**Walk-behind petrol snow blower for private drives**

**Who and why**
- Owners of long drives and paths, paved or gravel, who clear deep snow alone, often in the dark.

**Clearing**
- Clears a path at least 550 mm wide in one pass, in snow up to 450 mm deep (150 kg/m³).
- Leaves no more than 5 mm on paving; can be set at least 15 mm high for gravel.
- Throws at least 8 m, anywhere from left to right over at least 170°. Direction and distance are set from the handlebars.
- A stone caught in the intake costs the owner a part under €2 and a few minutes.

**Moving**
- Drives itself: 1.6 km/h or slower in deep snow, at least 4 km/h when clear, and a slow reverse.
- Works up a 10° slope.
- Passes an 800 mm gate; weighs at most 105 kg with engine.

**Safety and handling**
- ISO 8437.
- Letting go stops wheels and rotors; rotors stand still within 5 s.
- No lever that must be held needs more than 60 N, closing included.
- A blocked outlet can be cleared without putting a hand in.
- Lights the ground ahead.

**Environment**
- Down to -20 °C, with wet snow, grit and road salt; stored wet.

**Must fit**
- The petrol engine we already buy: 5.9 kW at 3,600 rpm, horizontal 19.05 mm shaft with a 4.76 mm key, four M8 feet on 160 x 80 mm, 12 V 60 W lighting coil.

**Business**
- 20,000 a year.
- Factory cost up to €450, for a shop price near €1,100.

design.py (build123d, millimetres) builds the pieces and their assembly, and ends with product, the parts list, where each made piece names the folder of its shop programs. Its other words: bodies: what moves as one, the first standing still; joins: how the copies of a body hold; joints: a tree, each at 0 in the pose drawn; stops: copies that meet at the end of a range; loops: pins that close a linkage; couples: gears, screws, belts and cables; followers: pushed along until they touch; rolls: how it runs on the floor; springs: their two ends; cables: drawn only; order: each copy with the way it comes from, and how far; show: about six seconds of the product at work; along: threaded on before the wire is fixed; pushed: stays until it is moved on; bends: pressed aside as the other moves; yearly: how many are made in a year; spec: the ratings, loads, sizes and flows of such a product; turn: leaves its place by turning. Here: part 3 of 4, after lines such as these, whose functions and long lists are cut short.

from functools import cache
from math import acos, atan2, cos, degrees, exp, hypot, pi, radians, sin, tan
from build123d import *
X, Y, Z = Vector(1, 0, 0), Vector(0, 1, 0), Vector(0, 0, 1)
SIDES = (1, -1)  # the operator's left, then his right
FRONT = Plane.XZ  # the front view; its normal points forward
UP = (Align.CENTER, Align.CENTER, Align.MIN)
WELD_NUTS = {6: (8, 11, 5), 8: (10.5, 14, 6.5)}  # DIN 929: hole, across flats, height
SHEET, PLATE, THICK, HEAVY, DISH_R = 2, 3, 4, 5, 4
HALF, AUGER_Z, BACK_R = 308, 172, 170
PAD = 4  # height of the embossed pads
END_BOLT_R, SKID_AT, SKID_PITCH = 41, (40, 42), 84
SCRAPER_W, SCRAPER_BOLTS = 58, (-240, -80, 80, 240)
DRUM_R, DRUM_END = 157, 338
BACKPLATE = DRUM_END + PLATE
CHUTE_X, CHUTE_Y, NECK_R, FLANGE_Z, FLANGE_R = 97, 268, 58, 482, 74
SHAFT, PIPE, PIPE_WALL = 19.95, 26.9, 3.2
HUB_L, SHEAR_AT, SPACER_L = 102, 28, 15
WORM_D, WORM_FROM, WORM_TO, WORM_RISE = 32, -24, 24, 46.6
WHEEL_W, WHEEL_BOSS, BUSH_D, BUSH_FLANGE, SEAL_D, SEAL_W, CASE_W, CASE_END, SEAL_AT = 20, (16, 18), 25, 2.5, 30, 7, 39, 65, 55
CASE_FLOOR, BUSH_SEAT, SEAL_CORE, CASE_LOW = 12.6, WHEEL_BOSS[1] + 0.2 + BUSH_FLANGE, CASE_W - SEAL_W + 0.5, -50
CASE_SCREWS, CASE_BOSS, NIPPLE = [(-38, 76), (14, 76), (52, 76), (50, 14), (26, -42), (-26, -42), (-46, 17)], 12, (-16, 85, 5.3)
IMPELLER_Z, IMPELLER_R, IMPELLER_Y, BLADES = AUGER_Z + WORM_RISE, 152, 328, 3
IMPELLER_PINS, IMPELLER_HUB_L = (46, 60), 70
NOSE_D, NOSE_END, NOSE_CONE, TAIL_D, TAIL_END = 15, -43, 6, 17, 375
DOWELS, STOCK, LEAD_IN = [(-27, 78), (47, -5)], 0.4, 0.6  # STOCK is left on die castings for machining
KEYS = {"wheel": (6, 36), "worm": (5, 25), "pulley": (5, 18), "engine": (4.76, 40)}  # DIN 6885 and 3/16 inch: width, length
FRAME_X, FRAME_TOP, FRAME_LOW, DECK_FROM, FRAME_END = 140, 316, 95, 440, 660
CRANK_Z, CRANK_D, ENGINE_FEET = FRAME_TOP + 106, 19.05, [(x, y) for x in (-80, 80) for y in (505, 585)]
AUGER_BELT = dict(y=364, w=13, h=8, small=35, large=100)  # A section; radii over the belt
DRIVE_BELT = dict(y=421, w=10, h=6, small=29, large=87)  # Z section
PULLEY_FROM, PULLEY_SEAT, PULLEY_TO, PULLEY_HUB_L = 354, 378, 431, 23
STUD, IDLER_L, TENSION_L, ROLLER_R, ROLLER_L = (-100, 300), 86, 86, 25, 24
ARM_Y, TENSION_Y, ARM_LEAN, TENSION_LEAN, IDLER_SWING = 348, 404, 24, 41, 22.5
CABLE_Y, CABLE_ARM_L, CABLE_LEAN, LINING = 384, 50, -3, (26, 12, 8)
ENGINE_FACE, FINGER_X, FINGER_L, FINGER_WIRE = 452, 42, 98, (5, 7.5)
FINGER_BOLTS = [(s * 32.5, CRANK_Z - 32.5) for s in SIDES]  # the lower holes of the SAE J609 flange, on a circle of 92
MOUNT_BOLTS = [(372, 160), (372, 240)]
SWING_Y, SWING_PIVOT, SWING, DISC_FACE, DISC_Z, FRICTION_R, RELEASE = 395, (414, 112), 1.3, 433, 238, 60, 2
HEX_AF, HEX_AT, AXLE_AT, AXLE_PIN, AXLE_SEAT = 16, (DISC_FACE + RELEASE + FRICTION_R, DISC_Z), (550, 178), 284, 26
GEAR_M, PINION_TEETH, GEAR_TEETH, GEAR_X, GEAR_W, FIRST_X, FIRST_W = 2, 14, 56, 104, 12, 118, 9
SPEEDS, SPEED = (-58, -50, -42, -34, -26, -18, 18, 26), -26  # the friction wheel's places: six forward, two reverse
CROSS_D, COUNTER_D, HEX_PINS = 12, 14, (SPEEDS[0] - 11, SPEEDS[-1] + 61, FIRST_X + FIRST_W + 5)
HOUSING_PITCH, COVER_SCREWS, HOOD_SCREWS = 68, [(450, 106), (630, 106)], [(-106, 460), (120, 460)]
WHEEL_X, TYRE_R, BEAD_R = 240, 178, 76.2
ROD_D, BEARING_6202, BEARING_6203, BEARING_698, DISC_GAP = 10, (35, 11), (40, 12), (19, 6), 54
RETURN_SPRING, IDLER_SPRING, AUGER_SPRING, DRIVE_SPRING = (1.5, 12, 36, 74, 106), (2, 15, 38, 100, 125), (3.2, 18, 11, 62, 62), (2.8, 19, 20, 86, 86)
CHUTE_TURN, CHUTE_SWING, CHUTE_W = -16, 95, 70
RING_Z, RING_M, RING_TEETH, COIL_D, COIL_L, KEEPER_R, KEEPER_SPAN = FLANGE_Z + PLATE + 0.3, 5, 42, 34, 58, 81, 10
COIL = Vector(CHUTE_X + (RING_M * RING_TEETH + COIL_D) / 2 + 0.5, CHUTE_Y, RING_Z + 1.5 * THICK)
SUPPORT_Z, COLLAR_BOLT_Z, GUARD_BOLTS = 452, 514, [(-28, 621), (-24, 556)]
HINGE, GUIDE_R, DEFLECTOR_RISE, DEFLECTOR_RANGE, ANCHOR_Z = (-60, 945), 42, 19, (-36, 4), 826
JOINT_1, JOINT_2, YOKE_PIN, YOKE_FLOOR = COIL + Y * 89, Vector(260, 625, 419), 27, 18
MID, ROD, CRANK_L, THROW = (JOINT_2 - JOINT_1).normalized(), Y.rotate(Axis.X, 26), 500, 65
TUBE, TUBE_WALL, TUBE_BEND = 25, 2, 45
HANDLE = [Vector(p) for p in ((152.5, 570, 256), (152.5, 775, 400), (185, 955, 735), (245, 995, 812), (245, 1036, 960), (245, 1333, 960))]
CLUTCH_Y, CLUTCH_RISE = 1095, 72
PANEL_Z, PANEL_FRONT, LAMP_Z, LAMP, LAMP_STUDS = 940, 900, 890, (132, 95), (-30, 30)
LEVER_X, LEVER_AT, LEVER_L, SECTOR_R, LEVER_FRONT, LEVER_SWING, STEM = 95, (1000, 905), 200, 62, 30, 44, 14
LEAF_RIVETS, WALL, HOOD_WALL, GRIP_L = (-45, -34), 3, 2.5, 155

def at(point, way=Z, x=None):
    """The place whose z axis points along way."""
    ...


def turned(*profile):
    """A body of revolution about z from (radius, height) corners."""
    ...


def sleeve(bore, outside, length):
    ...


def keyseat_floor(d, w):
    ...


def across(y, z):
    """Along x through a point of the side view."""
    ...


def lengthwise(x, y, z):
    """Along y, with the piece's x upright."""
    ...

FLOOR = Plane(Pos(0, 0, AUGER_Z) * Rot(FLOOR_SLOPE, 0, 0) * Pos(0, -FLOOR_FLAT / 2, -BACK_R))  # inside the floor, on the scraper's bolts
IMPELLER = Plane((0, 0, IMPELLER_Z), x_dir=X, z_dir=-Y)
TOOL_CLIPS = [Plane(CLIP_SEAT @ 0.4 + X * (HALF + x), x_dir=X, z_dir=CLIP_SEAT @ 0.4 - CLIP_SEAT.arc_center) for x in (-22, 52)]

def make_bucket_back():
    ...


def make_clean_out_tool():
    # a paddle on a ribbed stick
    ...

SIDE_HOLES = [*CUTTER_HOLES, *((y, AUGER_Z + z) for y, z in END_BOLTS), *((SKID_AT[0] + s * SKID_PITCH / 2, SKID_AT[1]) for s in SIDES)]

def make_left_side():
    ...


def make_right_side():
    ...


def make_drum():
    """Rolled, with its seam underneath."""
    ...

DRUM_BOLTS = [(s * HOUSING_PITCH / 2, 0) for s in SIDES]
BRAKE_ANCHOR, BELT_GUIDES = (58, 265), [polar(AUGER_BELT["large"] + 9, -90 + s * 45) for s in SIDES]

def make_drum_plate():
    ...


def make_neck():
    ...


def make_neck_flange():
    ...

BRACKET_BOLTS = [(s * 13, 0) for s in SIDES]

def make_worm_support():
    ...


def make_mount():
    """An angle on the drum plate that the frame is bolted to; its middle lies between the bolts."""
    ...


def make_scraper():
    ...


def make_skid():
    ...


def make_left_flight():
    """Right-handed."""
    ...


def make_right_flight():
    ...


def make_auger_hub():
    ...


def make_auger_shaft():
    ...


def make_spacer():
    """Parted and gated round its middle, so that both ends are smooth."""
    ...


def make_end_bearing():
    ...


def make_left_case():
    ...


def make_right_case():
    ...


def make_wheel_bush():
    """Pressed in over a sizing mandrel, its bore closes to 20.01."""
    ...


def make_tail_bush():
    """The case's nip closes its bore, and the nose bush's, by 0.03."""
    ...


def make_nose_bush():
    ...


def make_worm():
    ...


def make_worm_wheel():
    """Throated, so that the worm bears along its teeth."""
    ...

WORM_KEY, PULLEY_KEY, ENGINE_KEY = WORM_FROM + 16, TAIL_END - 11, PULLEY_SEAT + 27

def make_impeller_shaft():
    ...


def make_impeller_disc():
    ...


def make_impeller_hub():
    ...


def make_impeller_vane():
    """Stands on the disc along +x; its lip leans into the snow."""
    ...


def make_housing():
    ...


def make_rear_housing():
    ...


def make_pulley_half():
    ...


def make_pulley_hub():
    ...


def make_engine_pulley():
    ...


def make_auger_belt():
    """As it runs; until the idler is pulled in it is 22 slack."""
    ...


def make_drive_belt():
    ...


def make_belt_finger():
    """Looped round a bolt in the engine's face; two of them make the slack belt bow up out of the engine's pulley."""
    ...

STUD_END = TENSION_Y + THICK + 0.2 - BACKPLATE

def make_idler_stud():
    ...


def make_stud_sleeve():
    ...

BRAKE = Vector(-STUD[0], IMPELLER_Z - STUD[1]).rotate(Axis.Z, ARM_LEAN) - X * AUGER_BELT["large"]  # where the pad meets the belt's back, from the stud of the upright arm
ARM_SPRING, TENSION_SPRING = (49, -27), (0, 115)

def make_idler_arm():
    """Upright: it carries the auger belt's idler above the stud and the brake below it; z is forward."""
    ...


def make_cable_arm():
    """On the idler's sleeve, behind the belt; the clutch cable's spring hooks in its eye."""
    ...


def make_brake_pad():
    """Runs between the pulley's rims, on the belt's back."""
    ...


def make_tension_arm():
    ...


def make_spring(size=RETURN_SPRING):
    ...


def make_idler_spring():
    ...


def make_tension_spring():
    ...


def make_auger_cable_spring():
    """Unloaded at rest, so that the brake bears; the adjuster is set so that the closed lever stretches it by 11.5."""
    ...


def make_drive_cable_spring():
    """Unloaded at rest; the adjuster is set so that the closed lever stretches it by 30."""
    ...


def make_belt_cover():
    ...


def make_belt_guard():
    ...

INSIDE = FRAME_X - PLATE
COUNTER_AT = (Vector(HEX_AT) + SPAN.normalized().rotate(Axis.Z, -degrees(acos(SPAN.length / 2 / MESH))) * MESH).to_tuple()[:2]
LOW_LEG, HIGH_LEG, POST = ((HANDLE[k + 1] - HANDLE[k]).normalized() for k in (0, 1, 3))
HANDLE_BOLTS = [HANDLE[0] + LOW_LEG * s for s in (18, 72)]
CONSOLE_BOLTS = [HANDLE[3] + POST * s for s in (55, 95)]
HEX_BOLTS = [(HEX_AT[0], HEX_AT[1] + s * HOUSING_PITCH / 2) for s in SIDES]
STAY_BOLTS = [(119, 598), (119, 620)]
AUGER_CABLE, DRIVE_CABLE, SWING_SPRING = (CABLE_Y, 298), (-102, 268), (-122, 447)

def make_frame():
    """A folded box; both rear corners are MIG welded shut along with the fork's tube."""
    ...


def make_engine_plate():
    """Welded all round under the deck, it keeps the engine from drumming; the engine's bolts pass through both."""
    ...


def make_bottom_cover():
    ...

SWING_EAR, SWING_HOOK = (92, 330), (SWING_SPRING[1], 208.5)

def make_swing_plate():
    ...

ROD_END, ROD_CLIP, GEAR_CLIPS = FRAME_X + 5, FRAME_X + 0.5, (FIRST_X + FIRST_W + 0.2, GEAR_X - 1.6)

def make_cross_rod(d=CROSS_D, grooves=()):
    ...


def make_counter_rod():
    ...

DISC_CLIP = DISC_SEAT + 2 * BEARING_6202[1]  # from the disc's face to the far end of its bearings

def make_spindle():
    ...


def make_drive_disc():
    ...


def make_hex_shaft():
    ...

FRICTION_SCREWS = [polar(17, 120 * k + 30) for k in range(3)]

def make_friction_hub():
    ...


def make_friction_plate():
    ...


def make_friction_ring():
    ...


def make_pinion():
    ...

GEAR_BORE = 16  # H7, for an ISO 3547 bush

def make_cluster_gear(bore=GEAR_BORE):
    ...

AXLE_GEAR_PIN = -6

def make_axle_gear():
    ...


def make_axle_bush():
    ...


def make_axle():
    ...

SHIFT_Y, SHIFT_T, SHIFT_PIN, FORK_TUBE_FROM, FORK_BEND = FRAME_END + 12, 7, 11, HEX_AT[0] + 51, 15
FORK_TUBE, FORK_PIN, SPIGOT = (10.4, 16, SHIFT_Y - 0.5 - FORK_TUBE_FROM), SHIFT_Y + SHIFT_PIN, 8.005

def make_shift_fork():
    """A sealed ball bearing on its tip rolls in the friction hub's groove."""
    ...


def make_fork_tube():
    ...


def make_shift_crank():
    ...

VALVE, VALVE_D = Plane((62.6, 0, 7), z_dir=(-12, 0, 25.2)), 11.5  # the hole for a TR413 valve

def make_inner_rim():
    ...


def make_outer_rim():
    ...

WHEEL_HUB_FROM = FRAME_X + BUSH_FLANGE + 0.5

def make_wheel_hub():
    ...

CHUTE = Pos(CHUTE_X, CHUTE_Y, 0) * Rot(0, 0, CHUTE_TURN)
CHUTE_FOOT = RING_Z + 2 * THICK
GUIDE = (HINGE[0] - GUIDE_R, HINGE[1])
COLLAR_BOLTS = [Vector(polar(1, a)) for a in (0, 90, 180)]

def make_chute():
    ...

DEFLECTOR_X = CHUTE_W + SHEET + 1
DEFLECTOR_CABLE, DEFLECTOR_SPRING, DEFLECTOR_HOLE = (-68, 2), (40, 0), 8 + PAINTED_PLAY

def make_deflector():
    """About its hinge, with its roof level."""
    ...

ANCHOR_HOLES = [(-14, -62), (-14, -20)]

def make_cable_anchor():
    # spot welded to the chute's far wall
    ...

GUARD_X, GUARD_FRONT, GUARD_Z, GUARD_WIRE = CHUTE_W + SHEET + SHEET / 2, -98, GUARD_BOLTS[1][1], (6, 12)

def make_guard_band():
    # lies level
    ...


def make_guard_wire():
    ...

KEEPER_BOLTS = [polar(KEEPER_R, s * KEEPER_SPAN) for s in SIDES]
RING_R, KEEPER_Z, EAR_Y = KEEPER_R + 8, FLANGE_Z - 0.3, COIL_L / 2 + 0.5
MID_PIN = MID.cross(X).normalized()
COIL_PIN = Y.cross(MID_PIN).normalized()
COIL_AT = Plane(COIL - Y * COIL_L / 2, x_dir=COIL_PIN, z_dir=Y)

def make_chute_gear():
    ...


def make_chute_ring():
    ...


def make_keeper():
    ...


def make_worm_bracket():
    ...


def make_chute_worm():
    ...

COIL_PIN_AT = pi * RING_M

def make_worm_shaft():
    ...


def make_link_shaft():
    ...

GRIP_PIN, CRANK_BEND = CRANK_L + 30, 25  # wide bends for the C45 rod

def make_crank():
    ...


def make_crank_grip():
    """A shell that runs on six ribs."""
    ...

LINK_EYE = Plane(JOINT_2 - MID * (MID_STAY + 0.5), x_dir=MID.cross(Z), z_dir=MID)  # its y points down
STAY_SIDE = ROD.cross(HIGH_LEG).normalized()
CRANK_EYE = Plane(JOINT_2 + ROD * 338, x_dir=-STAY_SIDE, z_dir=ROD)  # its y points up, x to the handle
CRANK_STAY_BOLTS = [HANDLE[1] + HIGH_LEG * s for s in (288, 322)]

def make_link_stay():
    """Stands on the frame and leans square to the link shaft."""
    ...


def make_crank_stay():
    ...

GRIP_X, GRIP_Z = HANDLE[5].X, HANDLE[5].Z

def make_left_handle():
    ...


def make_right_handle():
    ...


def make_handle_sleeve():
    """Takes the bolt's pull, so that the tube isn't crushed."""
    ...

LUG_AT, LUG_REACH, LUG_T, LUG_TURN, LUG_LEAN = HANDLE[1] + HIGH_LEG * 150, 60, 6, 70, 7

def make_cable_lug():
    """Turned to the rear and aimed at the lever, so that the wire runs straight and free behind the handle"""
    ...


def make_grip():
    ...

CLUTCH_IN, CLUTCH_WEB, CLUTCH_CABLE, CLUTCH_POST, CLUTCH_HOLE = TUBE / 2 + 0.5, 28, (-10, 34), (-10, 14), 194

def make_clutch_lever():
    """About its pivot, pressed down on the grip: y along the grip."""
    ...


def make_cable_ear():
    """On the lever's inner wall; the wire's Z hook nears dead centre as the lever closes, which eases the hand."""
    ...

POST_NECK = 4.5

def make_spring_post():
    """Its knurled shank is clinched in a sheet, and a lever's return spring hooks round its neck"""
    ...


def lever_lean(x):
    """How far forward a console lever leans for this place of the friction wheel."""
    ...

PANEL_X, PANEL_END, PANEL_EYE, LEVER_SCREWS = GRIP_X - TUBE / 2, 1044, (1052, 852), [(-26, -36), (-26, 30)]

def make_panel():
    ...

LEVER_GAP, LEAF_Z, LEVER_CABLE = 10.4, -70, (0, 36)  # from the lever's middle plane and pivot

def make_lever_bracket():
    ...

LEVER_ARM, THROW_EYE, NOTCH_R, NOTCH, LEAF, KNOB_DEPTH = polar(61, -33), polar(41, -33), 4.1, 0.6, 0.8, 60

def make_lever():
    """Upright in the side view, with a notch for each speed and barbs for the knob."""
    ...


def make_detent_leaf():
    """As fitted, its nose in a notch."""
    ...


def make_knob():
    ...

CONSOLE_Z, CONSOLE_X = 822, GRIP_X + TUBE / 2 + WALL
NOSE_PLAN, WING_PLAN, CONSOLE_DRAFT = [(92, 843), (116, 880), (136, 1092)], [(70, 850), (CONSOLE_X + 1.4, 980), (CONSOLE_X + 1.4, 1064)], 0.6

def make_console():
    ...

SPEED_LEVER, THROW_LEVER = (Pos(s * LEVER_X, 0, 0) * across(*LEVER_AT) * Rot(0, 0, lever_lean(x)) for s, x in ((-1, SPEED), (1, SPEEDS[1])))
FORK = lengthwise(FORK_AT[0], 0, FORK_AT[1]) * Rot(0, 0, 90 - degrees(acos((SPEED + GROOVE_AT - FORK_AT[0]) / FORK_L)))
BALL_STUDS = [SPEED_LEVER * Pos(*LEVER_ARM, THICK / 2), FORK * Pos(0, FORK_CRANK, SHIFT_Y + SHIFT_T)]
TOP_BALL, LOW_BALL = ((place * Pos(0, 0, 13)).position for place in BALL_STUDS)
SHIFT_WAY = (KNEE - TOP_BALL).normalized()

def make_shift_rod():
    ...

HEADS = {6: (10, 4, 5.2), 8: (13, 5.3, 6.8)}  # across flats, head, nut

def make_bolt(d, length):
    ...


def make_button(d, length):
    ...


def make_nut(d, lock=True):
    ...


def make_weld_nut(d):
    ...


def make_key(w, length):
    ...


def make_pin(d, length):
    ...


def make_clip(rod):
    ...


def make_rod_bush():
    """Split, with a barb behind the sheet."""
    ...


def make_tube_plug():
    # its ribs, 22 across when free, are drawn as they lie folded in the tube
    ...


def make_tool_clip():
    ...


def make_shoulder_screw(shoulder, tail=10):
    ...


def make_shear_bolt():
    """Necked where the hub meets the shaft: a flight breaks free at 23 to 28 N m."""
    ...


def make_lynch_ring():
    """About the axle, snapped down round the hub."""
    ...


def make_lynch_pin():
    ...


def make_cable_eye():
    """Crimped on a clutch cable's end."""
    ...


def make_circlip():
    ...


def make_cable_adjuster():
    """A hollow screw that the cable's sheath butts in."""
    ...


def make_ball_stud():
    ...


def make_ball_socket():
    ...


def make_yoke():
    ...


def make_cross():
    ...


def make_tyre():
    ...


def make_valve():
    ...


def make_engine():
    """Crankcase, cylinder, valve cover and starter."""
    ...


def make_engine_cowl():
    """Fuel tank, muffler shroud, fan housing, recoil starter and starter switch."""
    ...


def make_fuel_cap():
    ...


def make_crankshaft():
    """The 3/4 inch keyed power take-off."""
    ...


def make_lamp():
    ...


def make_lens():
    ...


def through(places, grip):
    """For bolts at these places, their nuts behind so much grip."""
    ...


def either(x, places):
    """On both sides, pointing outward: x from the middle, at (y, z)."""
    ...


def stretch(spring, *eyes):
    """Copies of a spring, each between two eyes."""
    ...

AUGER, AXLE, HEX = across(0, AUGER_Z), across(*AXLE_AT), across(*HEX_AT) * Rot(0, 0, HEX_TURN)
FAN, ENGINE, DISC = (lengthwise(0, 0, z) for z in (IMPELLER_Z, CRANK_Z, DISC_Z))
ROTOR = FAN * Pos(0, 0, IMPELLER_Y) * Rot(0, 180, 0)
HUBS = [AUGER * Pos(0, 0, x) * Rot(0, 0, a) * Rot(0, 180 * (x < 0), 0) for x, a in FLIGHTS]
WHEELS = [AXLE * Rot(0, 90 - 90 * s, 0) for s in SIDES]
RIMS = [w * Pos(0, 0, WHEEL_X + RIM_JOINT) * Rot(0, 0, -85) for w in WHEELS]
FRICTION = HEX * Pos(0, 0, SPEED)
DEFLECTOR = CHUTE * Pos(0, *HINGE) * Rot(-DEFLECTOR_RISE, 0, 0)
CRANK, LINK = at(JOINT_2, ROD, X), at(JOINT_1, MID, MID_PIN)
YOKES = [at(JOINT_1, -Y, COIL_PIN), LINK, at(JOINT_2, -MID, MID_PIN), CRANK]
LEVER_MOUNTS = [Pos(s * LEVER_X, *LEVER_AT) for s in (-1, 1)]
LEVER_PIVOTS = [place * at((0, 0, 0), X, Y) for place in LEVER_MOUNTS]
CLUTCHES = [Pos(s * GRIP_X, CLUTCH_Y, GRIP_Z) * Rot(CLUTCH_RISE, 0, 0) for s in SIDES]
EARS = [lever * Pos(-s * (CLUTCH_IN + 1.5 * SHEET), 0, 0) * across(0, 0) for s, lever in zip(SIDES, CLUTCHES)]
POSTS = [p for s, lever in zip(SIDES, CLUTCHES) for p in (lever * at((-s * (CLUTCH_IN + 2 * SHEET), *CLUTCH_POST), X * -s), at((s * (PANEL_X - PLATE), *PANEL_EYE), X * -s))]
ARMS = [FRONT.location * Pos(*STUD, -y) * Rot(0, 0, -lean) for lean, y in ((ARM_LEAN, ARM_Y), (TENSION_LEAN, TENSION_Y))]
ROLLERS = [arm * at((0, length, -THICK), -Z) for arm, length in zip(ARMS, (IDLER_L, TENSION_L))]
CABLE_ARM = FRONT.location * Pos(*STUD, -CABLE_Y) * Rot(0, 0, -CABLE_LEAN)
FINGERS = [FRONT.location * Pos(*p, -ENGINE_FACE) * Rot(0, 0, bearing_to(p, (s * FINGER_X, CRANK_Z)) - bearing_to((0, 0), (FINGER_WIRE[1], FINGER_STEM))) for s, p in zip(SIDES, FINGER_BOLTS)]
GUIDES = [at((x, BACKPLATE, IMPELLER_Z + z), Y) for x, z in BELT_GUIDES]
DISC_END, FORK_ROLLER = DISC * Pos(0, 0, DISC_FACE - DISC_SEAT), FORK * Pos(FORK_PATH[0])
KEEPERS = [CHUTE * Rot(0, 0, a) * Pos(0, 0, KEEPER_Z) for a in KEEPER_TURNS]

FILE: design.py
LUGS = [at((s * LUG_AT.X, LUG_AT.Y, LUG_AT.Z), way := Vector(s * HIGH_LEG.X, HIGH_LEG.Y, HIGH_LEG.Z), Y.cross(way) * s) * Rot(0, 0, s * LUG_TURN) * Rot(0, -LUG_LEAN, 0) for s in SIDES]
ADJUSTERS = [lug * Pos(LUG_REACH, 0, 0) for lug in LUGS]
SIDEWAYS = Rot(90, 0, 0)

SCRAPER_BOLTED = [FLOOR.location * at((x, 0, -SHEET - PLATE), -Z) for x in SCRAPER_BOLTS]

CLIP_BOLTED = [clip.offset(0.8).location for clip in TOOL_CLIPS]
SKID_BOLTED = [p * Rot(180, 0, 0) for p in either(HALF + PAD, SIDE_HOLES[5:])]
END_BOLTED = either(HALF - PAD + SHEET, SIDE_HOLES[2:5])
SHEAR_BOLTED = [hub * at((0, PIPE / 2, SHEAR_AT), Y) for hub in HUBS]
HANDLE_BOLTED = either(FRAME_X + TUBE, [(p.Y, p.Z) for p in HANDLE_BOLTS])
CONSOLE_BOLTED = [at((s * (WING_PLAN[1][0] - (p.Z - 5 - CONSOLE_Z + 10) * tan(radians(CONSOLE_DRAFT))), p.Y, p.Z), X * s) for s in SIDES for p in CONSOLE_BOLTS]
CLUTCH_BOLTED = either(GRIP_X + CLUTCH_IN + SHEET, [(CLUTCH_Y, GRIP_Z)])
STAY_BOLTED = [at(p + STAY_SIDE * (TUBE / 2 + PLATE), STAY_SIDE) for p in CRANK_STAY_BOLTS]
BRACKET_BOLTED = [at((COIL.X + x, COIL.Y + y, SUPPORT_Z - HEAVY), -Z) for x, y in BRACKET_BOLTS]
KEEPER_BOLTED = [keeper * Pos(*p, CHUTE_FOOT - KEEPER_Z) for keeper in KEEPERS for p in KEEPER_BOLTS]
PANEL_BOLTED = [mount * Pos(*p, PANEL_Z - LEVER_AT[1]) for mount in LEVER_MOUNTS for p in LEVER_SCREWS]
FRAME_BOLTED, COVER_BOLTED, DECK_HOLES = either(FRAME_X, MOUNT_BOLTS), either(FRAME_X + 1, COVER_SCREWS), [Pos(*p, FRAME_TOP) for p in HOOD_SCREWS + STAY_BOLTS]
COLLAR_BOLTED = [CHUTE * at(way * (CHUTE_W + SHEET) + Z * COLLAR_BOLT_Z, way) for way in COLLAR_BOLTS]
GUARD_BOLTED = [CHUTE * p for p in either(GUARD_X + SHEET / 2, GUARD_BOLTS)]
HINGE_BOLTED = [CHUTE * p for p in either(CHUTE_W + SHEET, [HINGE, GUIDE])]

IDLER_EYES = [((ARMS[0] * Pos(*ARM_SPRING, -THICK / 2)).position, (BRAKE_ANCHOR[0], ARM_Y + 2, BRAKE_ANCHOR[1])),
              ((ARMS[1] * Pos(*TENSION_SPRING, -THICK / 2)).position, (SWING_EAR[0], SWING_Y + 1.5, SWING_EAR[1]))]
SPRING_EYES = [((SWING_SPRING[0], *SWING_HOOK), (SWING_SPRING[0], SWING_SPRING[1] + 1, FRAME_TOP - 1.5)),
               ((DEFLECTOR * Pos(-DEFLECTOR_X - 1, *DEFLECTOR_SPRING)).position, (CHUTE * Pos(-CHUTE_W - SHEET + ANCHOR_HOLES[1][0], ANCHOR_HOLES[1][1], ANCHOR_Z)).position),
               *([(p * Pos(0, 0, POST_NECK)).position for p in pair] for pair in (POSTS[:2], POSTS[2:]))]
# each clutch cable ends in a spring, which hooks in the idler's cable arm or in the swing plate
CABLE_EYES = [(eye, eye + (Vector(sheath) - eye).normalized() * spring[-1]) for eye, sheath, spring in (
    ((CABLE_ARM * Pos(0, CABLE_ARM_L)).position, (INSIDE, *AUGER_CABLE), AUGER_SPRING),
    (Vector(DRIVE_CABLE[0], SWING_Y + 1.5, DRIVE_CABLE[1]), (DRIVE_CABLE[0], FRAME_END, DRIVE_CABLE[1]), DRIVE_SPRING))]
CABLE_ENDS = [at(b, b - a) for a, b in CABLE_EYES]


def copies(piece, places):
    return [place * piece for place in places]

if __name__ == "__main__":
    key = lambda name, d, z: at((keyseat_floor(d, KEYS[name][0]), 0, z), X, Z) * make_key(*KEYS[name])
    small_bearings = [*either(FRAME_X, [HEX_AT]), *(DISC_END * Pos(0, 0, -11 * k) for k in (2, 1))]
    assembly = Compound(children=[
        Pos() * make_bucket_back(),  # Bucket back-1
        Pos(HALF, 0, 0) * across(0, 0) * make_left_side(),  # Left side-1
        Pos(-HALF, 0, 0) * across(0, 0) * make_right_side(),  # Right side-1
        Pos() * make_drum(),  # Drum-1
        IMPELLER.offset(-BACKPLATE).location * make_drum_plate(),  # Drum plate-1
        Pos() * make_neck(),  # Neck-1
        Pos(CHUTE_X, CHUTE_Y, FLANGE_Z) * make_neck_flange(),  # Neck flange-1
        Pos(COIL.X, COIL.Y, SUPPORT_Z) * Rot(0, 0, -90) * make_worm_support(),  # Worm support-1
        *copies(make_mount(), [Pos(s * INSIDE, BACKPLATE, (MOUNT_BOLTS[0][1] + MOUNT_BOLTS[1][1]) / 2) * Rot(0, 90 - 90 * s, 0) for s in SIDES]),  # Mount
        *copies(make_weld_nut(8), through(FRAME_BOLTED, PLATE + THICK)),  # Mount nut
        FLOOR.offset(-SHEET - PLATE).location * make_scraper(),  # Scraper-1
        *copies(make_button(8, 16), SCRAPER_BOLTED),  # Scraper bolt
        *copies(make_nut(8), through(SCRAPER_BOLTED, SHEET + PLATE)),  # Scraper nut
        *copies(make_tool_clip(), [clip.location for clip in TOOL_CLIPS]),  # Tool clip
        *copies(make_button(6, 12), CLIP_BOLTED),  # Clip bolt
        *copies(make_nut(6), through(CLIP_BOLTED, SHEET + 0.85)),  # Clip nut
        TOOL_CLIPS[1].location * Pos(150, 0, 19) * Rot(0, 0, 90) * make_clean_out_tool(),  # Clean out tool-1
        *copies(make_skid(), either(HALF + PAD + SHEET, [SKID_AT])),  # Skid
        *copies(make_button(8, 20), SKID_BOLTED),  # Skid bolt
        *copies(sleeve(8.4, 24, 2), through(SKID_BOLTED, SHEET + PLATE)),  # Skid washer
        *copies(make_nut(8), through(SKID_BOLTED, SHEET + PLATE + 2)),  # Skid nut
        *copies(make_left_flight(), HUBS[:2]),  # Left flight
        *copies(make_right_flight(), [hub * Rot(0, 180, 0) for hub in HUBS[2:]]),  # Right flight
        *copies(make_auger_hub(), HUBS),  # Auger hub
        *copies(make_shear_bolt(), SHEAR_BOLTED),  # Shear bolt
        *copies(make_nut(6, False), through(SHEAR_BOLTED, PIPE) + through(SHEAR_BOLTED, PIPE + HEADS[6][2])),  # Shear nut
        AUGER * make_auger_shaft(),  # Auger shaft-1
        *copies(make_spacer(), [p for x in (CASE_W + 0.3, 156.6, 171.8) for p in either(x, [(0, AUGER_Z)])]),  # Spacer
        *copies(make_end_bearing(), [at((s * (HALF - PAD), 0, AUGER_Z), X * -s, Y * -s) for s in SIDES]),  # End bearing
        *copies(make_bolt(8, 16), END_BOLTED),  # End bolt
        *copies(make_nut(8), through(END_BOLTED, SHEET + THICK)),  # End nut
        AUGER * make_left_case(),  # Left case-1
        AUGER * make_right_case(),  # Right case-1
        *copies(make_button(6, 25), [AUGER * Pos(*p, CASE_BOSS) for p in CASE_SCREWS]),  # Case screw
        *copies(turned((0, 0), (1.6, 0), (2, 0.4), (2, 9.6), (1.6, 10), (0, 10)), [AUGER * Pos(*p, -5) for p in DOWELS]),  # Dowel
        AUGER * at((NIPPLE[0], NIPPLE[1], -NIPPLE[2]), Y) * turned((0, -5.5), (3, -5.5), (3, 0), (4, 0), (4, 4), (2.2, 6), (2.2, 9), (3.2, 11), (2, 14), (0, 14)),  # Grease nipple-1
        *copies(make_wheel_bush(), either(BUSH_SEAT - BUSH_FLANGE, [(0, AUGER_Z)])),  # Wheel bush
        FAN * Pos(0, 0, WORM_TO + 10.1) * make_tail_bush(),  # Tail bush-1
        FAN * Pos(0, 0, WORM_FROM - 0.1) * Rot(180, 0, 0) * make_nose_bush(),  # Nose bush-1
        *copies(sleeve(SHAFT, SEAL_D + 0.2, SEAL_W), [*either(CASE_W - SEAL_W, [(0, AUGER_Z)]), FAN * Pos(0, 0, SEAL_AT)]),  # Seal
        FAN * Pos(0, 0, WORM_TO) * sleeve(20, 35, 10),  # Thrust bearing-1
        FAN * Pos(0, 0, WORM_FROM) * make_worm(),  # Worm-1
        AUGER * make_worm_wheel(),  # Worm wheel-1
        AUGER * key("wheel", 20, 0),  # Wheel key-1
        FAN * key("worm", NOSE_D, WORM_KEY),  # Worm key-1
        FAN * make_impeller_shaft(),  # Impeller shaft-1
        ROTOR * Pos(0, 0, -PLATE) * make_impeller_disc(),  # Impeller disc-1
        ROTOR * make_impeller_hub(),  # Impeller hub-1
        *copies(make_impeller_vane(), [ROTOR * Rot(0, 0, 360 / BLADES * k) for k in range(BLADES)]),  # Impeller vane
        *copies(make_pin(6, 26), [ROTOR * Pos(0, 0, z) * SIDEWAYS for z in IMPELLER_PINS]),  # Impeller pin
        at((0, BACKPLATE, IMPELLER_Z), Y, X) * make_rear_housing(),  # Rear housing-1
        FAN * Pos(0, 0, BACKPLATE) * sleeve(17, 24.4, 12),  # Rear inner ring-1
        FAN * Pos(0, 0, BACKPLATE) * sleeve(25, 40, 12),  # Rear outer ring-1
        *copies(make_bolt(6, 10), [*(IMPELLER.location * Pos(*p, -DRUM_END) for p in DRUM_BOLTS), *(p * Rot(180, 0, 0) for p in either(INSIDE, HEX_BOLTS))]),  # Housing bolt
        *copies(make_pulley_half(), [FAN * Pos(0, 0, AUGER_BELT["y"]) * Rot(a, 0, 0) for a in (0, 180)]),  # Pulley half
        FAN * Pos(0, 0, BACKPLATE + 12) * make_pulley_hub(),  # Pulley hub-1
        FAN * key("pulley", TAIL_D, PULLEY_KEY),  # Pulley key-1
        *copies(sleeve(8.4, 23, 4), pulley_ends := [FAN * Pos(0, 0, TAIL_END + 1), ENGINE * Pos(0, 0, PULLEY_SEAT) * Rot(180, 0, 0)]),  # Pulley washer
        *copies(make_bolt(8, 20), [p * Pos(0, 0, 4) for p in pulley_ends]),  # Pulley bolt
        Pos() * make_engine(),  # Engine-1
        Pos() * make_engine_cowl(),  # Engine cowl-1
        Pos(22, 590, 722) * make_fuel_cap(),  # Fuel cap-1
        ENGINE * make_crankshaft(),  # Crankshaft-1
        *copies(make_bolt(8, 20), [at((x, y, FRAME_TOP - PLATE - HEAVY), -Z) for x, y in ENGINE_FEET]),  # Engine bolt
        ENGINE * key("engine", CRANK_D, ENGINE_KEY),  # Engine key-1
        ENGINE * Pos(0, 0, PULLEY_FROM) * make_engine_pulley(),  # Engine pulley-1
        FRONT.offset(-AUGER_BELT["y"]).location * make_auger_belt(),  # Auger belt-1
        FRONT.offset(-DRIVE_BELT["y"]).location * make_drive_belt(),  # Drive belt-1
        lengthwise(STUD[0], BACKPLATE, STUD[1]) * make_idler_stud(),  # Idler stud-1
        lengthwise(STUD[0], ARM_Y + THICK, STUD[1]) * make_stud_sleeve(),  # Stud sleeve-1
        ARMS[0] * make_idler_arm(),  # Idler arm-1
        CABLE_ARM * make_cable_arm(),  # Cable arm-1
        ARMS[0] * at((BRAKE.X - LINING[2], BRAKE.Y, ARM_Y - AUGER_BELT["y"]), X, Y) * make_brake_pad(),  # Brake pad-1
        ARMS[1] * make_tension_arm(),  # Tension arm-1
        *copies(turned((4.1, 0), (9, 0), (9, 2.8), (7, 2.8), (7, ROLLER_L - 2.8), (9, ROLLER_L - 2.8), (9, ROLLER_L), (4.1, ROLLER_L)), ROLLERS),  # Idler core
        *copies(sleeve(14.1, 2 * ROLLER_R, ROLLER_L - 6), [p * Pos(0, 0, 3) for p in ROLLERS]),  # Idler wheel
        ROLLERS[0] * Cylinder(4, 35, align=UP),  # Weld stud-1
        ROLLERS[1] * Pos(0, 0, ROLLER_L) * make_bolt(8, 40),  # Idler bolt-1
        *copies(make_nut(8), [ROLLERS[0] * Pos(0, 0, ROLLER_L), *through(ROLLERS[1:], THICK)]),  # Idler nut
        lengthwise(BRAKE_ANCHOR[0], BACKPLATE + 12, BRAKE_ANCHOR[1]) * make_bolt(6, 20),  # Spring bolt-1
        at((BRAKE_ANCHOR[0], DRUM_END, BRAKE_ANCHOR[1]), -Y) * make_nut(6, False),  # Spring nut-1
        *stretch(make_spring(), *SPRING_EYES),  # Spring
        *stretch(make_idler_spring(), IDLER_EYES[0]),  # Idler spring
        *stretch(make_tension_spring(), IDLER_EYES[1]),  # Tension spring
        *stretch(make_auger_cable_spring(), CABLE_EYES[0]),  # Auger cable spring
        *stretch(make_drive_cable_spring(), CABLE_EYES[1]),  # Drive cable spring
        *copies(make_cable_eye(), CABLE_ENDS),  # Cable eye
        *copies(make_belt_finger(), FINGERS),  # Belt finger
        *copies(sleeve(8.4, 23, 4), [p * Pos(0, 0, FINGER_WIRE[0]) for p in FINGERS]),  # Finger washer
        *copies(make_bolt(8, 25), [p * Pos(0, 0, FINGER_WIRE[0] + 4) for p in FINGERS]),  # Finger bolt
        *copies(make_shoulder_screw(35, 11), [p * Pos(0, 0, 3) for p in GUIDES]),  # Belt guide
        *copies(sleeve(6.4, 17, 3), GUIDES),  # Guide washer
        *copies(make_weld_nut(6), through(GUIDES, PLATE)),  # Guide nut
        Pos() * make_belt_cover(),  # Belt cover-1
        Pos() * make_belt_guard(),  # Belt guard-1
        Pos() * make_frame(),  # Frame-1
        Pos(0, 0, FRAME_TOP - PLATE - HEAVY) * make_engine_plate(),  # Engine plate-1
        *copies(make_weld_nut(6), through(either(FRAME_X, COVER_SCREWS) + DECK_HOLES, PLATE)),  # Frame nut
        *copies(make_bolt(8, 16), FRAME_BOLTED),  # Frame bolt
        Pos() * make_bottom_cover(),  # Bottom cover-1
        *copies(make_bolt(6, 10), COVER_BOLTED),  # Cover screw
        *copies(make_bolt(6, 16), [p * Pos(0, 0, PLATE + 1.6) for p in DECK_HOLES]),  # Deck screw
        *copies(sleeve(6.4, 12, 1.6), [p * Pos(0, 0, PLATE) for p in DECK_HOLES]),  # Deck washer
        Pos() * make_swing_plate(),  # Swing plate-1
        across(*SWING_PIVOT) * make_cross_rod(),  # Cross rod-1
        across(*COUNTER_AT) * make_counter_rod(),  # Counter rod-1
        *copies(make_clip(CROSS_D), [*either(ROD_CLIP + 0.05, [SWING_PIVOT]), lengthwise(STUD[0], BACKPLATE + STUD_END + 0.05, STUD[1])]),  # Clip
        *copies(make_clip(COUNTER_D), [*(across(*COUNTER_AT) * Pos(0, 0, x + 0.05) * Rot(0, 0, 90) for x in GEAR_CLIPS), *either(ROD_CLIP + 0.05, [COUNTER_AT])]),  # Gear clip
        DISC * Pos(0, 0, SWING_Y + PLATE) * make_spindle(),  # Spindle-1
        DISC * Pos(0, 0, DISC_FACE) * Rot(180, 0, 0) * make_drive_disc(),  # Drive disc-1
        DISC * Pos(0, 0, DISC_FACE - DISC_CLIP - 1.55) * make_circlip(),  # Circlip-1
        DISC_END * sleeve(6.4, 18, 1.6),  # Disc washer-1
        DISC_END * Pos(0, 0, 1.6) * make_button(6, 12),  # Disc screw-1
        *copies(sleeve(15, 21.4, 11), small_bearings),  # Inner ring
        *copies(sleeve(22, 35, 11), small_bearings),  # Outer ring
        *copies(make_housing(), [p * Rot(0, 0, 90) for p in small_bearings[:2]]),  # Housing
        HEX * make_hex_shaft(),  # Hex shaft-1
        *copies(make_pin(4, 22), [HEX * Pos(0, 0, z) * SIDEWAYS for z in HEX_PINS]),  # Hex pin
        FRICTION * make_friction_hub(),  # Friction hub-1
        *copies(make_friction_plate(), [FRICTION, FRICTION * Rot(0, 180, 0)]),  # Friction plate
        FRICTION * make_friction_ring(),  # Friction ring-1
        *copies(make_button(5, 12), [FRICTION * at((*p, -SHEET), -Z) for p in FRICTION_SCREWS]),  # Friction screw
        HEX * Pos(0, 0, FIRST_X) * make_pinion(),  # Pinion-1
        across(*COUNTER_AT) * Pos(0, 0, FIRST_X) * make_cluster_gear(),  # Cluster gear-1
        across(*COUNTER_AT) * Pos(0, 0, GEAR_X + 1.5) * sleeve(COUNTER_D + 0.07, GEAR_BORE + 0.05, 20),  # Gear bush-1
        AXLE * Pos(0, 0, GEAR_X) * make_axle_gear(),  # Axle gear-1
        AXLE * Pos(0, 0, GEAR_X + AXLE_GEAR_PIN) * SIDEWAYS * make_pin(6, 32),  # Gear pin-1
        AXLE * make_axle(),  # Axle-1
        *copies(make_axle_bush(), through(either(FRAME_X + BUSH_FLANGE, [AXLE_AT]), 0)),  # Axle bush
        *copies(make_wheel_hub(), [w * Pos(0, 0, WHEEL_HUB_FROM) for w in WHEELS]),  # Wheel hub

        *copies(make_outer_rim(), RIMS),  # Outer rim
        *copies(make_inner_rim(), [p * Rot(180, 0, 0) for p in RIMS]),  # Inner rim

        *copies(make_tyre(), [w * Pos(0, 0, WHEEL_X) for w in WHEELS]),  # Tyre
        *copies(make_valve(), [p * VALVE.location for p in RIMS]),  # Valve
        *copies(make_lynch_pin(), [w * Pos(0, 0, AXLE_PIN) for w in WHEELS]),  # Lynch pin
        *copies(make_lynch_ring(), [w * Pos(0, 0, AXLE_PIN) for w in WHEELS]),  # Lynch ring
        FORK * make_shift_fork(),  # Shift fork-1
        FORK_ROLLER * sleeve(8, 11.5, BEARING_698[1]),  # Roller inner ring-1
        FORK_ROLLER * sleeve(12, *BEARING_698),  # Roller outer ring-1
        FORK * Pos(0, 0, FORK_TUBE_FROM) * make_fork_tube(),  # Fork tube-1
        FORK * Pos(0, 0, SHIFT_Y) * make_shift_crank(),  # Shift crank-1
        FORK * at((0, 0, FORK_PIN), X) * make_pin(4, 18),  # Fork pin-1
        *copies(make_ball_stud(), BALL_STUDS),  # Ball stud
        *copies(make_nut(8), through(BALL_STUDS[:1], THICK) + through(BALL_STUDS[1:], SHIFT_T)),  # Stud nut
        *copies(make_ball_socket(), [at(TOP_BALL, SHIFT_WAY.cross(X).cross(SHIFT_WAY), SHIFT_WAY), at(LOW_BALL, Y, Z)]),  # Ball socket
        *copies(make_nut(8, False), [at(TOP_BALL + SHIFT_WAY * 30, SHIFT_WAY), at(LOW_BALL + Z * 30)]),  # Rod nut
        Pos() * make_shift_rod(),  # Shift rod-1
        CHUTE * Pos(0, 0, RING_Z) * make_chute_ring(),  # Chute ring-1
        CHUTE * Pos(0, 0, RING_Z + THICK) * make_chute_gear(),  # Chute gear-1
        *copies(make_keeper(), KEEPERS),  # Keeper
        *copies(make_button(6, 25), KEEPER_BOLTED),  # Keeper screw
        *copies(make_nut(6), through(KEEPER_BOLTED, CHUTE_FOOT - KEEPER_Z + PLATE)),  # Keeper nut
        CHUTE * make_chute(),  # Chute-1
        *copies(make_button(6, 16), COLLAR_BOLTED),  # Collar bolt
        *copies(make_nut(6), through(COLLAR_BOLTED, SHEET + 4.05)),  # Collar nut
        CHUTE * make_guard_band(),  # Guard band-1
        CHUTE * make_guard_wire(),  # Guard wire-1
        *copies(make_button(6, 12), GUARD_BOLTED),  # Guard bolt
        *copies(make_nut(6), through(GUARD_BOLTED, 2 * SHEET)),  # Guard nut
        CHUTE * Pos(-CHUTE_W - SHEET, 0, ANCHOR_Z) * make_cable_anchor(),  # Cable anchor-1
        DEFLECTOR * make_deflector(),  # Deflector-1
        *copies(make_shoulder_screw(4), HINGE_BOLTED),  # Hinge screw
        *copies(make_nut(6), through(HINGE_BOLTED, SHEET)),  # Hinge nut
        Pos(COIL.X, COIL.Y, SUPPORT_Z) * make_worm_bracket(),  # Worm bracket-1
        *copies(make_bolt(6, 20), BRACKET_BOLTED),  # Bracket bolt
        *copies(make_nut(6), through(BRACKET_BOLTED, 2 * HEAVY)),  # Bracket nut
        COIL_AT.location * make_chute_worm(),  # Chute worm-1
        COIL_AT.location * make_worm_shaft(),  # Worm shaft-1
        *copies(make_yoke(), YOKES),  # Yoke
        *copies(make_cross(), [at(JOINT_1, COIL_PIN.cross(MID_PIN), COIL_PIN), at(JOINT_2, X.cross(MID_PIN), X)]),  # Cross
        *copies(make_pin(4, 20), [*(p * at((0, 0, YOKE_PIN), X) for p in YOKES), COIL_AT.location * at((0, 0, COIL_PIN_AT), X), CRANK * at((THROW, 0, GRIP_PIN), X)]),  # Joint pin
        LINK * make_link_shaft(),  # Link shaft-1
        Pos() * make_link_stay(),  # Link stay-1
        CRANK * make_crank(),  # Crank-1
        CRANK * Pos(THROW, 0, GRIP_PIN + 2.2) * sleeve(10.5, 20, 2),  # Grip washer-1
        CRANK * Pos(THROW, 0, GRIP_PIN + 4.5) * make_crank_grip(),  # Crank grip-1
        CRANK * Pos(THROW, 0, GRIP_PIN + 123.8) * turned((4.96, 0), (9, 0), (8, 7.5, 3), (0, 7.5), (0, 6.2), (4.96, 6.2)),  # Push cap-1
        CRANK_EYE.location * make_crank_stay(),  # Crank stay-1
        *copies(make_rod_bush(), [LINK_EYE.location, CRANK_EYE.location]),  # Rod bush
        *copies(make_bolt(6, 40), STAY_BOLTED),  # Stay bolt
        *copies(make_nut(6), through(STAY_BOLTED, TUBE + PLATE)),  # Stay nut
        Pos() * make_left_handle(),  # Left handle-1
        Pos() * make_right_handle(),  # Right handle-1
        *copies(make_cable_lug(), LUGS),  # Cable lug
        *copies(make_cable_adjuster(), ADJUSTERS),  # Cable adjuster
        *copies(make_nut(8, False), [p * Pos(0, 0, LUG_T / 2) for p in ADJUSTERS] + through(ADJUSTERS, LUG_T / 2)),  # Adjuster nut
        *copies(make_handle_sleeve(), through(HANDLE_BOLTED, 0)),  # Handle sleeve
        *copies(make_tube_plug(), [at((s * HANDLE[0].X, HANDLE[0].Y, HANDLE[0].Z), LOW_LEG) for s in SIDES]),  # Tube plug
        *copies(make_bolt(8, 40), HANDLE_BOLTED),  # Handle bolt
        *copies(make_nut(8), through(HANDLE_BOLTED, TUBE + PLATE)),  # Handle nut
        *copies(make_grip(), [lengthwise(s * GRIP_X, HANDLE[5].Y - GRIP_L, GRIP_Z) for s in SIDES]),  # Grip
        *copies(make_clutch_lever(), CLUTCHES),  # Clutch lever
        *copies(make_cable_ear(), EARS),  # Cable ear
        *copies(make_spring_post(), POSTS),  # Spring post
        *copies(make_bolt(6, 40), CLUTCH_BOLTED),  # Clutch bolt
        *copies(make_nut(6), through(CLUTCH_BOLTED, 2 * (CLUTCH_IN + SHEET))),  # Clutch nut
        Pos() * make_panel(),  # Panel-1
        *copies(make_lever_bracket(), LEVER_MOUNTS),  # Lever bracket
        *copies(make_button(6, 16), PANEL_BOLTED),  # Panel screw
        *copies(make_nut(6), through(PANEL_BOLTED, 2 * PLATE)),  # Panel nut
        *copies(make_detent_leaf(), LEVER_MOUNTS),  # Detent leaf
        *copies(turned((0, -6.2), (3.5, -4.9), (3.5, -3.8), (2, -3.8), (2, 0), (3.5, 0), (3.5, 1.1), (0, 2.4)), [m * Pos(1, y, LEAF_Z + LEAF) for m in LEVER_MOUNTS for y in LEAF_RIVETS]),  # Rivet
        *copies(make_lever(), [SPEED_LEVER, THROW_LEVER]),  # Lever
        *copies(make_knob(), [p * at((0, LEVER_L - KNOB_DEPTH, 0), Y, X) for p in (SPEED_LEVER, THROW_LEVER)]),  # Knob
        *copies(make_bolt(8, 30), [p * Pos(0, 0, THICK / 2 + 1) for p in LEVER_PIVOTS]),  # Lever bolt
        *copies(turned((4.1, 0.1), (8, 0), (8, 0.9), (4.1, 1)), [p * Pos(0, 0, THICK / 2) for p in LEVER_PIVOTS]),  # Disc spring
        *copies(sleeve(8.4, 16, 1.6), through(LEVER_PIVOTS, THICK / 2)),  # Nylon washer
        *copies(make_nut(8, False), through(LEVER_PIVOTS, THICK / 2 + 1.6)),  # Jam nut
        *copies(make_nut(8), through(LEVER_PIVOTS, LEVER_GAP + PLATE)),  # Lever nut
        Pos() * make_console(),  # Console-1
        *copies(make_button(6, 40), CONSOLE_BOLTED),  # Console bolt
        *copies(make_nut(6), through(either(PANEL_X, [(p.Y, p.Z) for p in CONSOLE_BOLTS]), PLATE)),  # Console nut
        FRONT.location * Pos(0, LAMP_Z, -PANEL_FRONT) * make_lamp(),  # Lamp-1
        FRONT.location * Pos(0, LAMP_Z, -PANEL_FRONT) * make_lens(),  # Lens-1
        *copies(make_nut(6), [lengthwise(x, PANEL_FRONT + PLATE, LAMP_Z) for x in LAMP_STUDS]),  # Lamp nut
    ])


def made(material, finish, *names, **more):
    return {n: {"folder": n.lower().replace(" ", "_"), "material": material, "finish": finish, **more} for n in names}


def bought(what, *names, **more):
    return {n: {"bought": what, "finish": ZINC, **more} for n in names}


def of(name, *numbers):
    return [f"{name}-{k}" for k in numbers or (1,)]


def every(name, count):
    return of(name, *range(1, count + 1))


def put(names, way=None, travel=60, **more):
    names = [names] if isinstance(names, str) else names
    return {"put": names, **({"from": tuple(way), "travel": travel} if way else {}), **more}


def bolted(bolt, nut, places, out=None, back=14):
    """Steps that put each bolt in from its head's side, and its nut on from so far back; out is the nut's further way."""
    steps = []
    for k, way in enumerate((Plane(place).z_dir for place in places), 1):
        steps.append(put(of(bolt, k), way, 45))
        if nut:
            steps.append(put(of(nut, k), path=[tuple(way * -back), tuple(out)]) if out else put(of(nut, k), -way, back))
    return steps


def joined(how, to, *names):
    return [[n, to, how] for n in names]


def hinge(name, point, axis, on="frame", **more):
    return {"name": name, "type": "hinge", "on": on, "moves": name, "at": tuple(point.position if isinstance(point, Location) else point), "axis": tuple(axis), **more}


def cable(d, *points):
    """Through (body, point) pairs."""
    spots = [Vector(p.position if isinstance(p, Location) else p) for _, p in points]
    ways = [(spots[min(k + 1, len(spots) - 1)] - spots[max(k - 1, 0)]).normalized() for k in range(len(spots))]
    return {"d": d, "finish": "black rubber", "through": [[body, tuple(p), tuple(w)] for (body, _), p, w in zip(points, spots, ways)]}


def sheath(*corners):
    """Points along a Bowden sheath that lies on the frame, in bends of 55."""
    line = FilletPolyline(*(c.position if isinstance(c, Location) else c for c in corners), radius=55)
    steps = round(line.length / 40)
    return [("frame", line @ (k / steps)) for k in range(steps + 1)]


def thread(male, d, start, end):
    return [{"male": male, "d": d, "pitch": {6: 1, 8: 1.25}[d], "from": tuple(start), "to": tuple(end)}]


BLACK, YELLOW, ZINC, PLASTIC = "#0c0c0d paint", "#f2c200 paint", "zinc steel", "#2b2b2d plastic"
ENGINE_UNIT = "petrol snow engine 252 cm3, 5.9 kW at 3600 rpm, recoil and mains starters, regulated 12 V 60 W lighting coil"
GEAR_RATIO, CHUTE_TURNS = PINION_TEETH / GEAR_TEETH, (-CHUTE_SWING - CHUTE_TURN, CHUTE_SWING - CHUTE_TURN)
SHIFT_RANGE, THROW_RANGE = ([lever_lean(end) - lever_lean(x) for end in (SPEEDS[-1], SPEEDS[0])] for x in (SPEED, SPEEDS[1]))
CHUTE_SIDE, CHUTE_OUT = Plane(CHUTE).x_dir, Z * 140 - Plane(CHUTE).y_dir * 220

product = {
    "name": "Two-stage snow blower",
    "yearly": 20000,
    "pieces": {
        **made("steel DC01", BLACK, "Bucket back", "Left side", "Right side", "Drum", "Neck", "Skid", "Chute", "Deflector", "Cable anchor", "Bottom cover", "Clutch lever"),
        **made("mild steel S235", BLACK, "Drum plate", "Neck flange", "Mount", "Scraper", "Frame", "Engine plate", "Swing plate", "Fork tube", "Link stay", "Crank stay",
               "Left handle", "Right handle", "Handle sleeve", "Cable lug", "Panel", "Lever bracket"),
        **made("structural steel S355", BLACK, "Worm support", "Chute gear", "Lever", "Shift rod"),
        **made("cold-heading steel C10C", BLACK, "Idler stud", "Spindle"),
        **made("steel DC01", YELLOW, "Outer rim", "Inner rim"),
        **made("mild steel S235", YELLOW, "Auger hub", "Impeller disc", "Impeller hub", "Wheel hub"),
        **made("structural steel S355", YELLOW, "Left flight", "Right flight", "Impeller vane"),
        **made("steel DC01", ZINC, "Pulley half", "Friction plate", "Guard band"),
        **made("mild steel S235", ZINC, "Idler arm", "Cable arm", "Tension arm", "Belt finger", "Stud sleeve", "Keeper", "Guard wire"),
        **made("structural steel S355", ZINC, "Pulley hub", "Worm bracket", "Shift fork"),
        **made("free-cutting steel 11SMnPb30", ZINC, "Cross rod", "Counter rod", "Friction hub", "Chute worm", "Worm shaft", "Link shaft"),
        **made("steel C45", ZINC, "Crank"),
        **made("steel C45", "blackened steel", "Auger shaft", "Impeller shaft", "Hex shaft", "Axle"),
        **made("case-hardening steel 16MnCr5", "steel", "Worm"),
        **made("sintered steel", "blackened steel", "Pinion", "Cluster gear", "Axle gear", "Shift crank"),
        **made("sintered bronze", "bronze", "Wheel bush", "Tail bush", "Nose bush", "Axle bush"),
        **made("phosphor bronze", "bronze", "Worm wheel"),
        **made("aluminium A380", "aluminium", "Left case", "Right case", "Rear housing", "Housing", "Drive disc"),
        **made("aluminium 6061-T6", "aluminium", "Engine pulley"),
        **made("stainless spring steel 301", "stainless steel", "Detent leaf", flexible=True),
        **made("stainless spring steel 301", "stainless steel", "Spring", "Idler spring", "Auger cable spring", "Drive cable spring"),
        **made("PP", PLASTIC, "Console", "Belt cover", "Belt guard", "Crank grip", "Clean out tool"),
        **made("PA6", "black plastic", "Spacer", "End bearing"),
        **made("PA6-GF30", "black plastic", "Chute ring"),
        **made("rubber NR", "black rubber", "Friction ring"),
        **made("rubber EPDM", "black rubber", "Grip", "Knob"),
        **made("bakelite", "#4a4038 plastic", "Brake pad"),
        **made("steel DC01", BLACK, "Cable ear"), **made("stainless spring steel 301", "stainless steel", "Tension spring"),
        **bought(ENGINE_UNIT, "Engine", finish="aluminium", material="aluminium", grams=13000,
                 threads=[*(t for p in ENGINE_FEET for t in thread(False, 8, (*p, FRAME_TOP), (*p, FRAME_TOP + 17))),
                          *(t for x, z in FINGER_BOLTS for t in thread(False, 8, (x, ENGINE_FACE, z), (x, ENGINE_FACE + 19, z)))]),
        **bought(ENGINE_UNIT, "Engine cowl", finish="#2b2b2d paint", material="steel", grams=6500),
        **bought(ENGINE_UNIT, "Fuel cap", finish="#f2c200 plastic", material="HDPE"),
        **bought(ENGINE_UNIT, "Crankshaft", finish="steel", material="steel", threads=thread(False, 8, (0, 0, PULLEY_SEAT + 1), (0, 0, PULLEY_SEAT + 22))),
        **bought("tubeless snow tyre 14 x 5.00-6", "Tyre", finish="black rubber", material="rubber", grams=2400),
        **bought("snap-in tyre valve TR413", "Valve", finish="black rubber", material="rubber"),
        **bought("aramid clutching V-belt 4L345, 13 x 8, 876 +-3 outside", "Auger belt", finish="black rubber", material="rubber"),
        **bought("V-belt Z28.5, 10 x 6, 763 outside", "Drive belt", finish="black rubber", material="rubber"),
        **bought("flat idler pulley 50 x 18 on a ball bearing", "Idler core", "Idler wheel", finish=ZINC, material="steel"),
        **bought("halogen headlamp 12 V 20 W", "Lamp", finish="chrome", material="PC", grams=180, threads=[t for x in LAMP_STUDS for t in thread(True, 6, (x, 0, 0), (x, 0, -14))]),
        **bought("halogen headlamp 12 V 20 W", "Lens", finish="clear", material="glass"),
        **bought("universal joint, 10 bore, 45 degrees", "Yoke", "Cross", finish=ZINC, material="steel"),
        **bought("angle ball joint DIN 71802 M8", "Ball stud", finish=ZINC, material="steel", threads=thread(True, 8, (0, 0, 0), (0, 0, -16.5))),
        **bought("angle ball joint DIN 71802 M8", "Ball socket", finish=ZINC, material="steel", threads=thread(False, 8, (30, 0, 0), (13, 0, 0))),
        **bought("shoulder screw 8 x 4, M6", "Hinge screw", finish=ZINC, material="steel", threads=thread(True, 6, (0, 0, 0), (0, 0, -10))),
        **bought("shoulder screw 8 x 35, M6", "Belt guide", material="steel", threads=thread(True, 6, (0, 0, 0), (0, 0, -11))),
        **bought("grooved shear bolt M6 x 40, class 4.6, necks 2.5, shear strength 232 to 280 MPa", "Shear bolt", material="steel", threads=thread(True, 6, (0, 0, -25), (0, 0, -40))),

        **bought("cable adjuster M8 x 40", "Cable adjuster", material="steel", threads=thread(True, 8, (0, 0, -22), (0, 0, 18))),
        **bought("lynch pin 6 x 40 with its spring ring", "Lynch pin", "Lynch ring", material="steel"),
        **bought("self-clinching spring post 7 x 7, shank 4, stainless", "Spring post", finish="stainless steel", material="stainless steel 304"),

        **bought("crimped eye terminal for 2 mm wire rope", "Cable eye", material="steel"),
        **bought("circlip DIN 472 35", "Circlip", finish="blackened steel", material="spring steel", flexible=True),
        **bought("washer ISO 7093 M8", "Skid washer", material="steel"), **bought("washer ISO 7093 M6", "Disc washer", material="steel"),
        **bought("grease nipple DIN 71412 M6", "Grease nipple", finish=ZINC, material="steel", threads=thread(True, 6, (0, 0, 0), (0, 0, -5.5))),
        **bought("shaft seal 20 x 30 x 7 NBR", "Seal", finish="black rubber", material="rubber NBR"),
        **bought("thrust ball bearing 51104", "Thrust bearing", finish="steel", material="steel"),
        **bought("push-on cap for a 10 rod", "Push cap", finish="black plastic", material="steel"),
        **bought("spring tool clip for 22 to 25", "Tool clip", finish="blackened steel", material="spring steel", flexible=True),
        **bought("thick washer DIN 6340 M8", "Pulley washer", "Finger washer", finish=ZINC, material="steel"), **bought("thick washer DIN 6340 M6", "Guide washer", material="steel"),
        **bought("wrapped bronze bush ISO 3547 14 x 16 x 20", "Gear bush", finish="bronze", material="phosphor bronze"),
        **bought("ribbed plug for 25 x 2 tube", "Tube plug", finish="black plastic", material="LDPE"),
        **bought("split snap-in bush 10 x 12 for 3 sheet", "Rod bush", finish="black plastic", material="PA6", flexible=True),
        **bought("disc spring DIN 2093 A 16, set to 1000 N", "Disc spring", finish="blackened steel", material="spring steel"),
        **bought("weld stud ISO 13918 M8 x 35, plated with its arm", "Weld stud", material="steel", finish="steel", threads=thread(True, 8, (0, 0, 3), (0, 0, 35))),
        **{n: {"bought": f"weld nut DIN 929 M{d}", "finish": "steel", "material": "steel", "threads": thread(False, d, (0, 0, -0.4), (0, 0, WELD_NUTS[d][2]))}
           for n, d in (("Mount nut", 8), ("Frame nut", 6), ("Guide nut", 6))},
        **{n: {"bought": "parallel key %g x %g" % KEYS[n.split()[0].lower()], "finish": "steel", "material": "steel"} for n in ("Wheel key", "Worm key", "Pulley key", "Engine key")},
        **{n: {"bought": "spring pin ISO 8752 " + size, "finish": "blackened steel", "material": "spring steel"}
           for n, size in (("Impeller pin", "6x26"), ("Hex pin", "4x22"), ("Gear pin", "6x32"), ("Fork pin", "4x18"), ("Joint pin", "4x20"))},
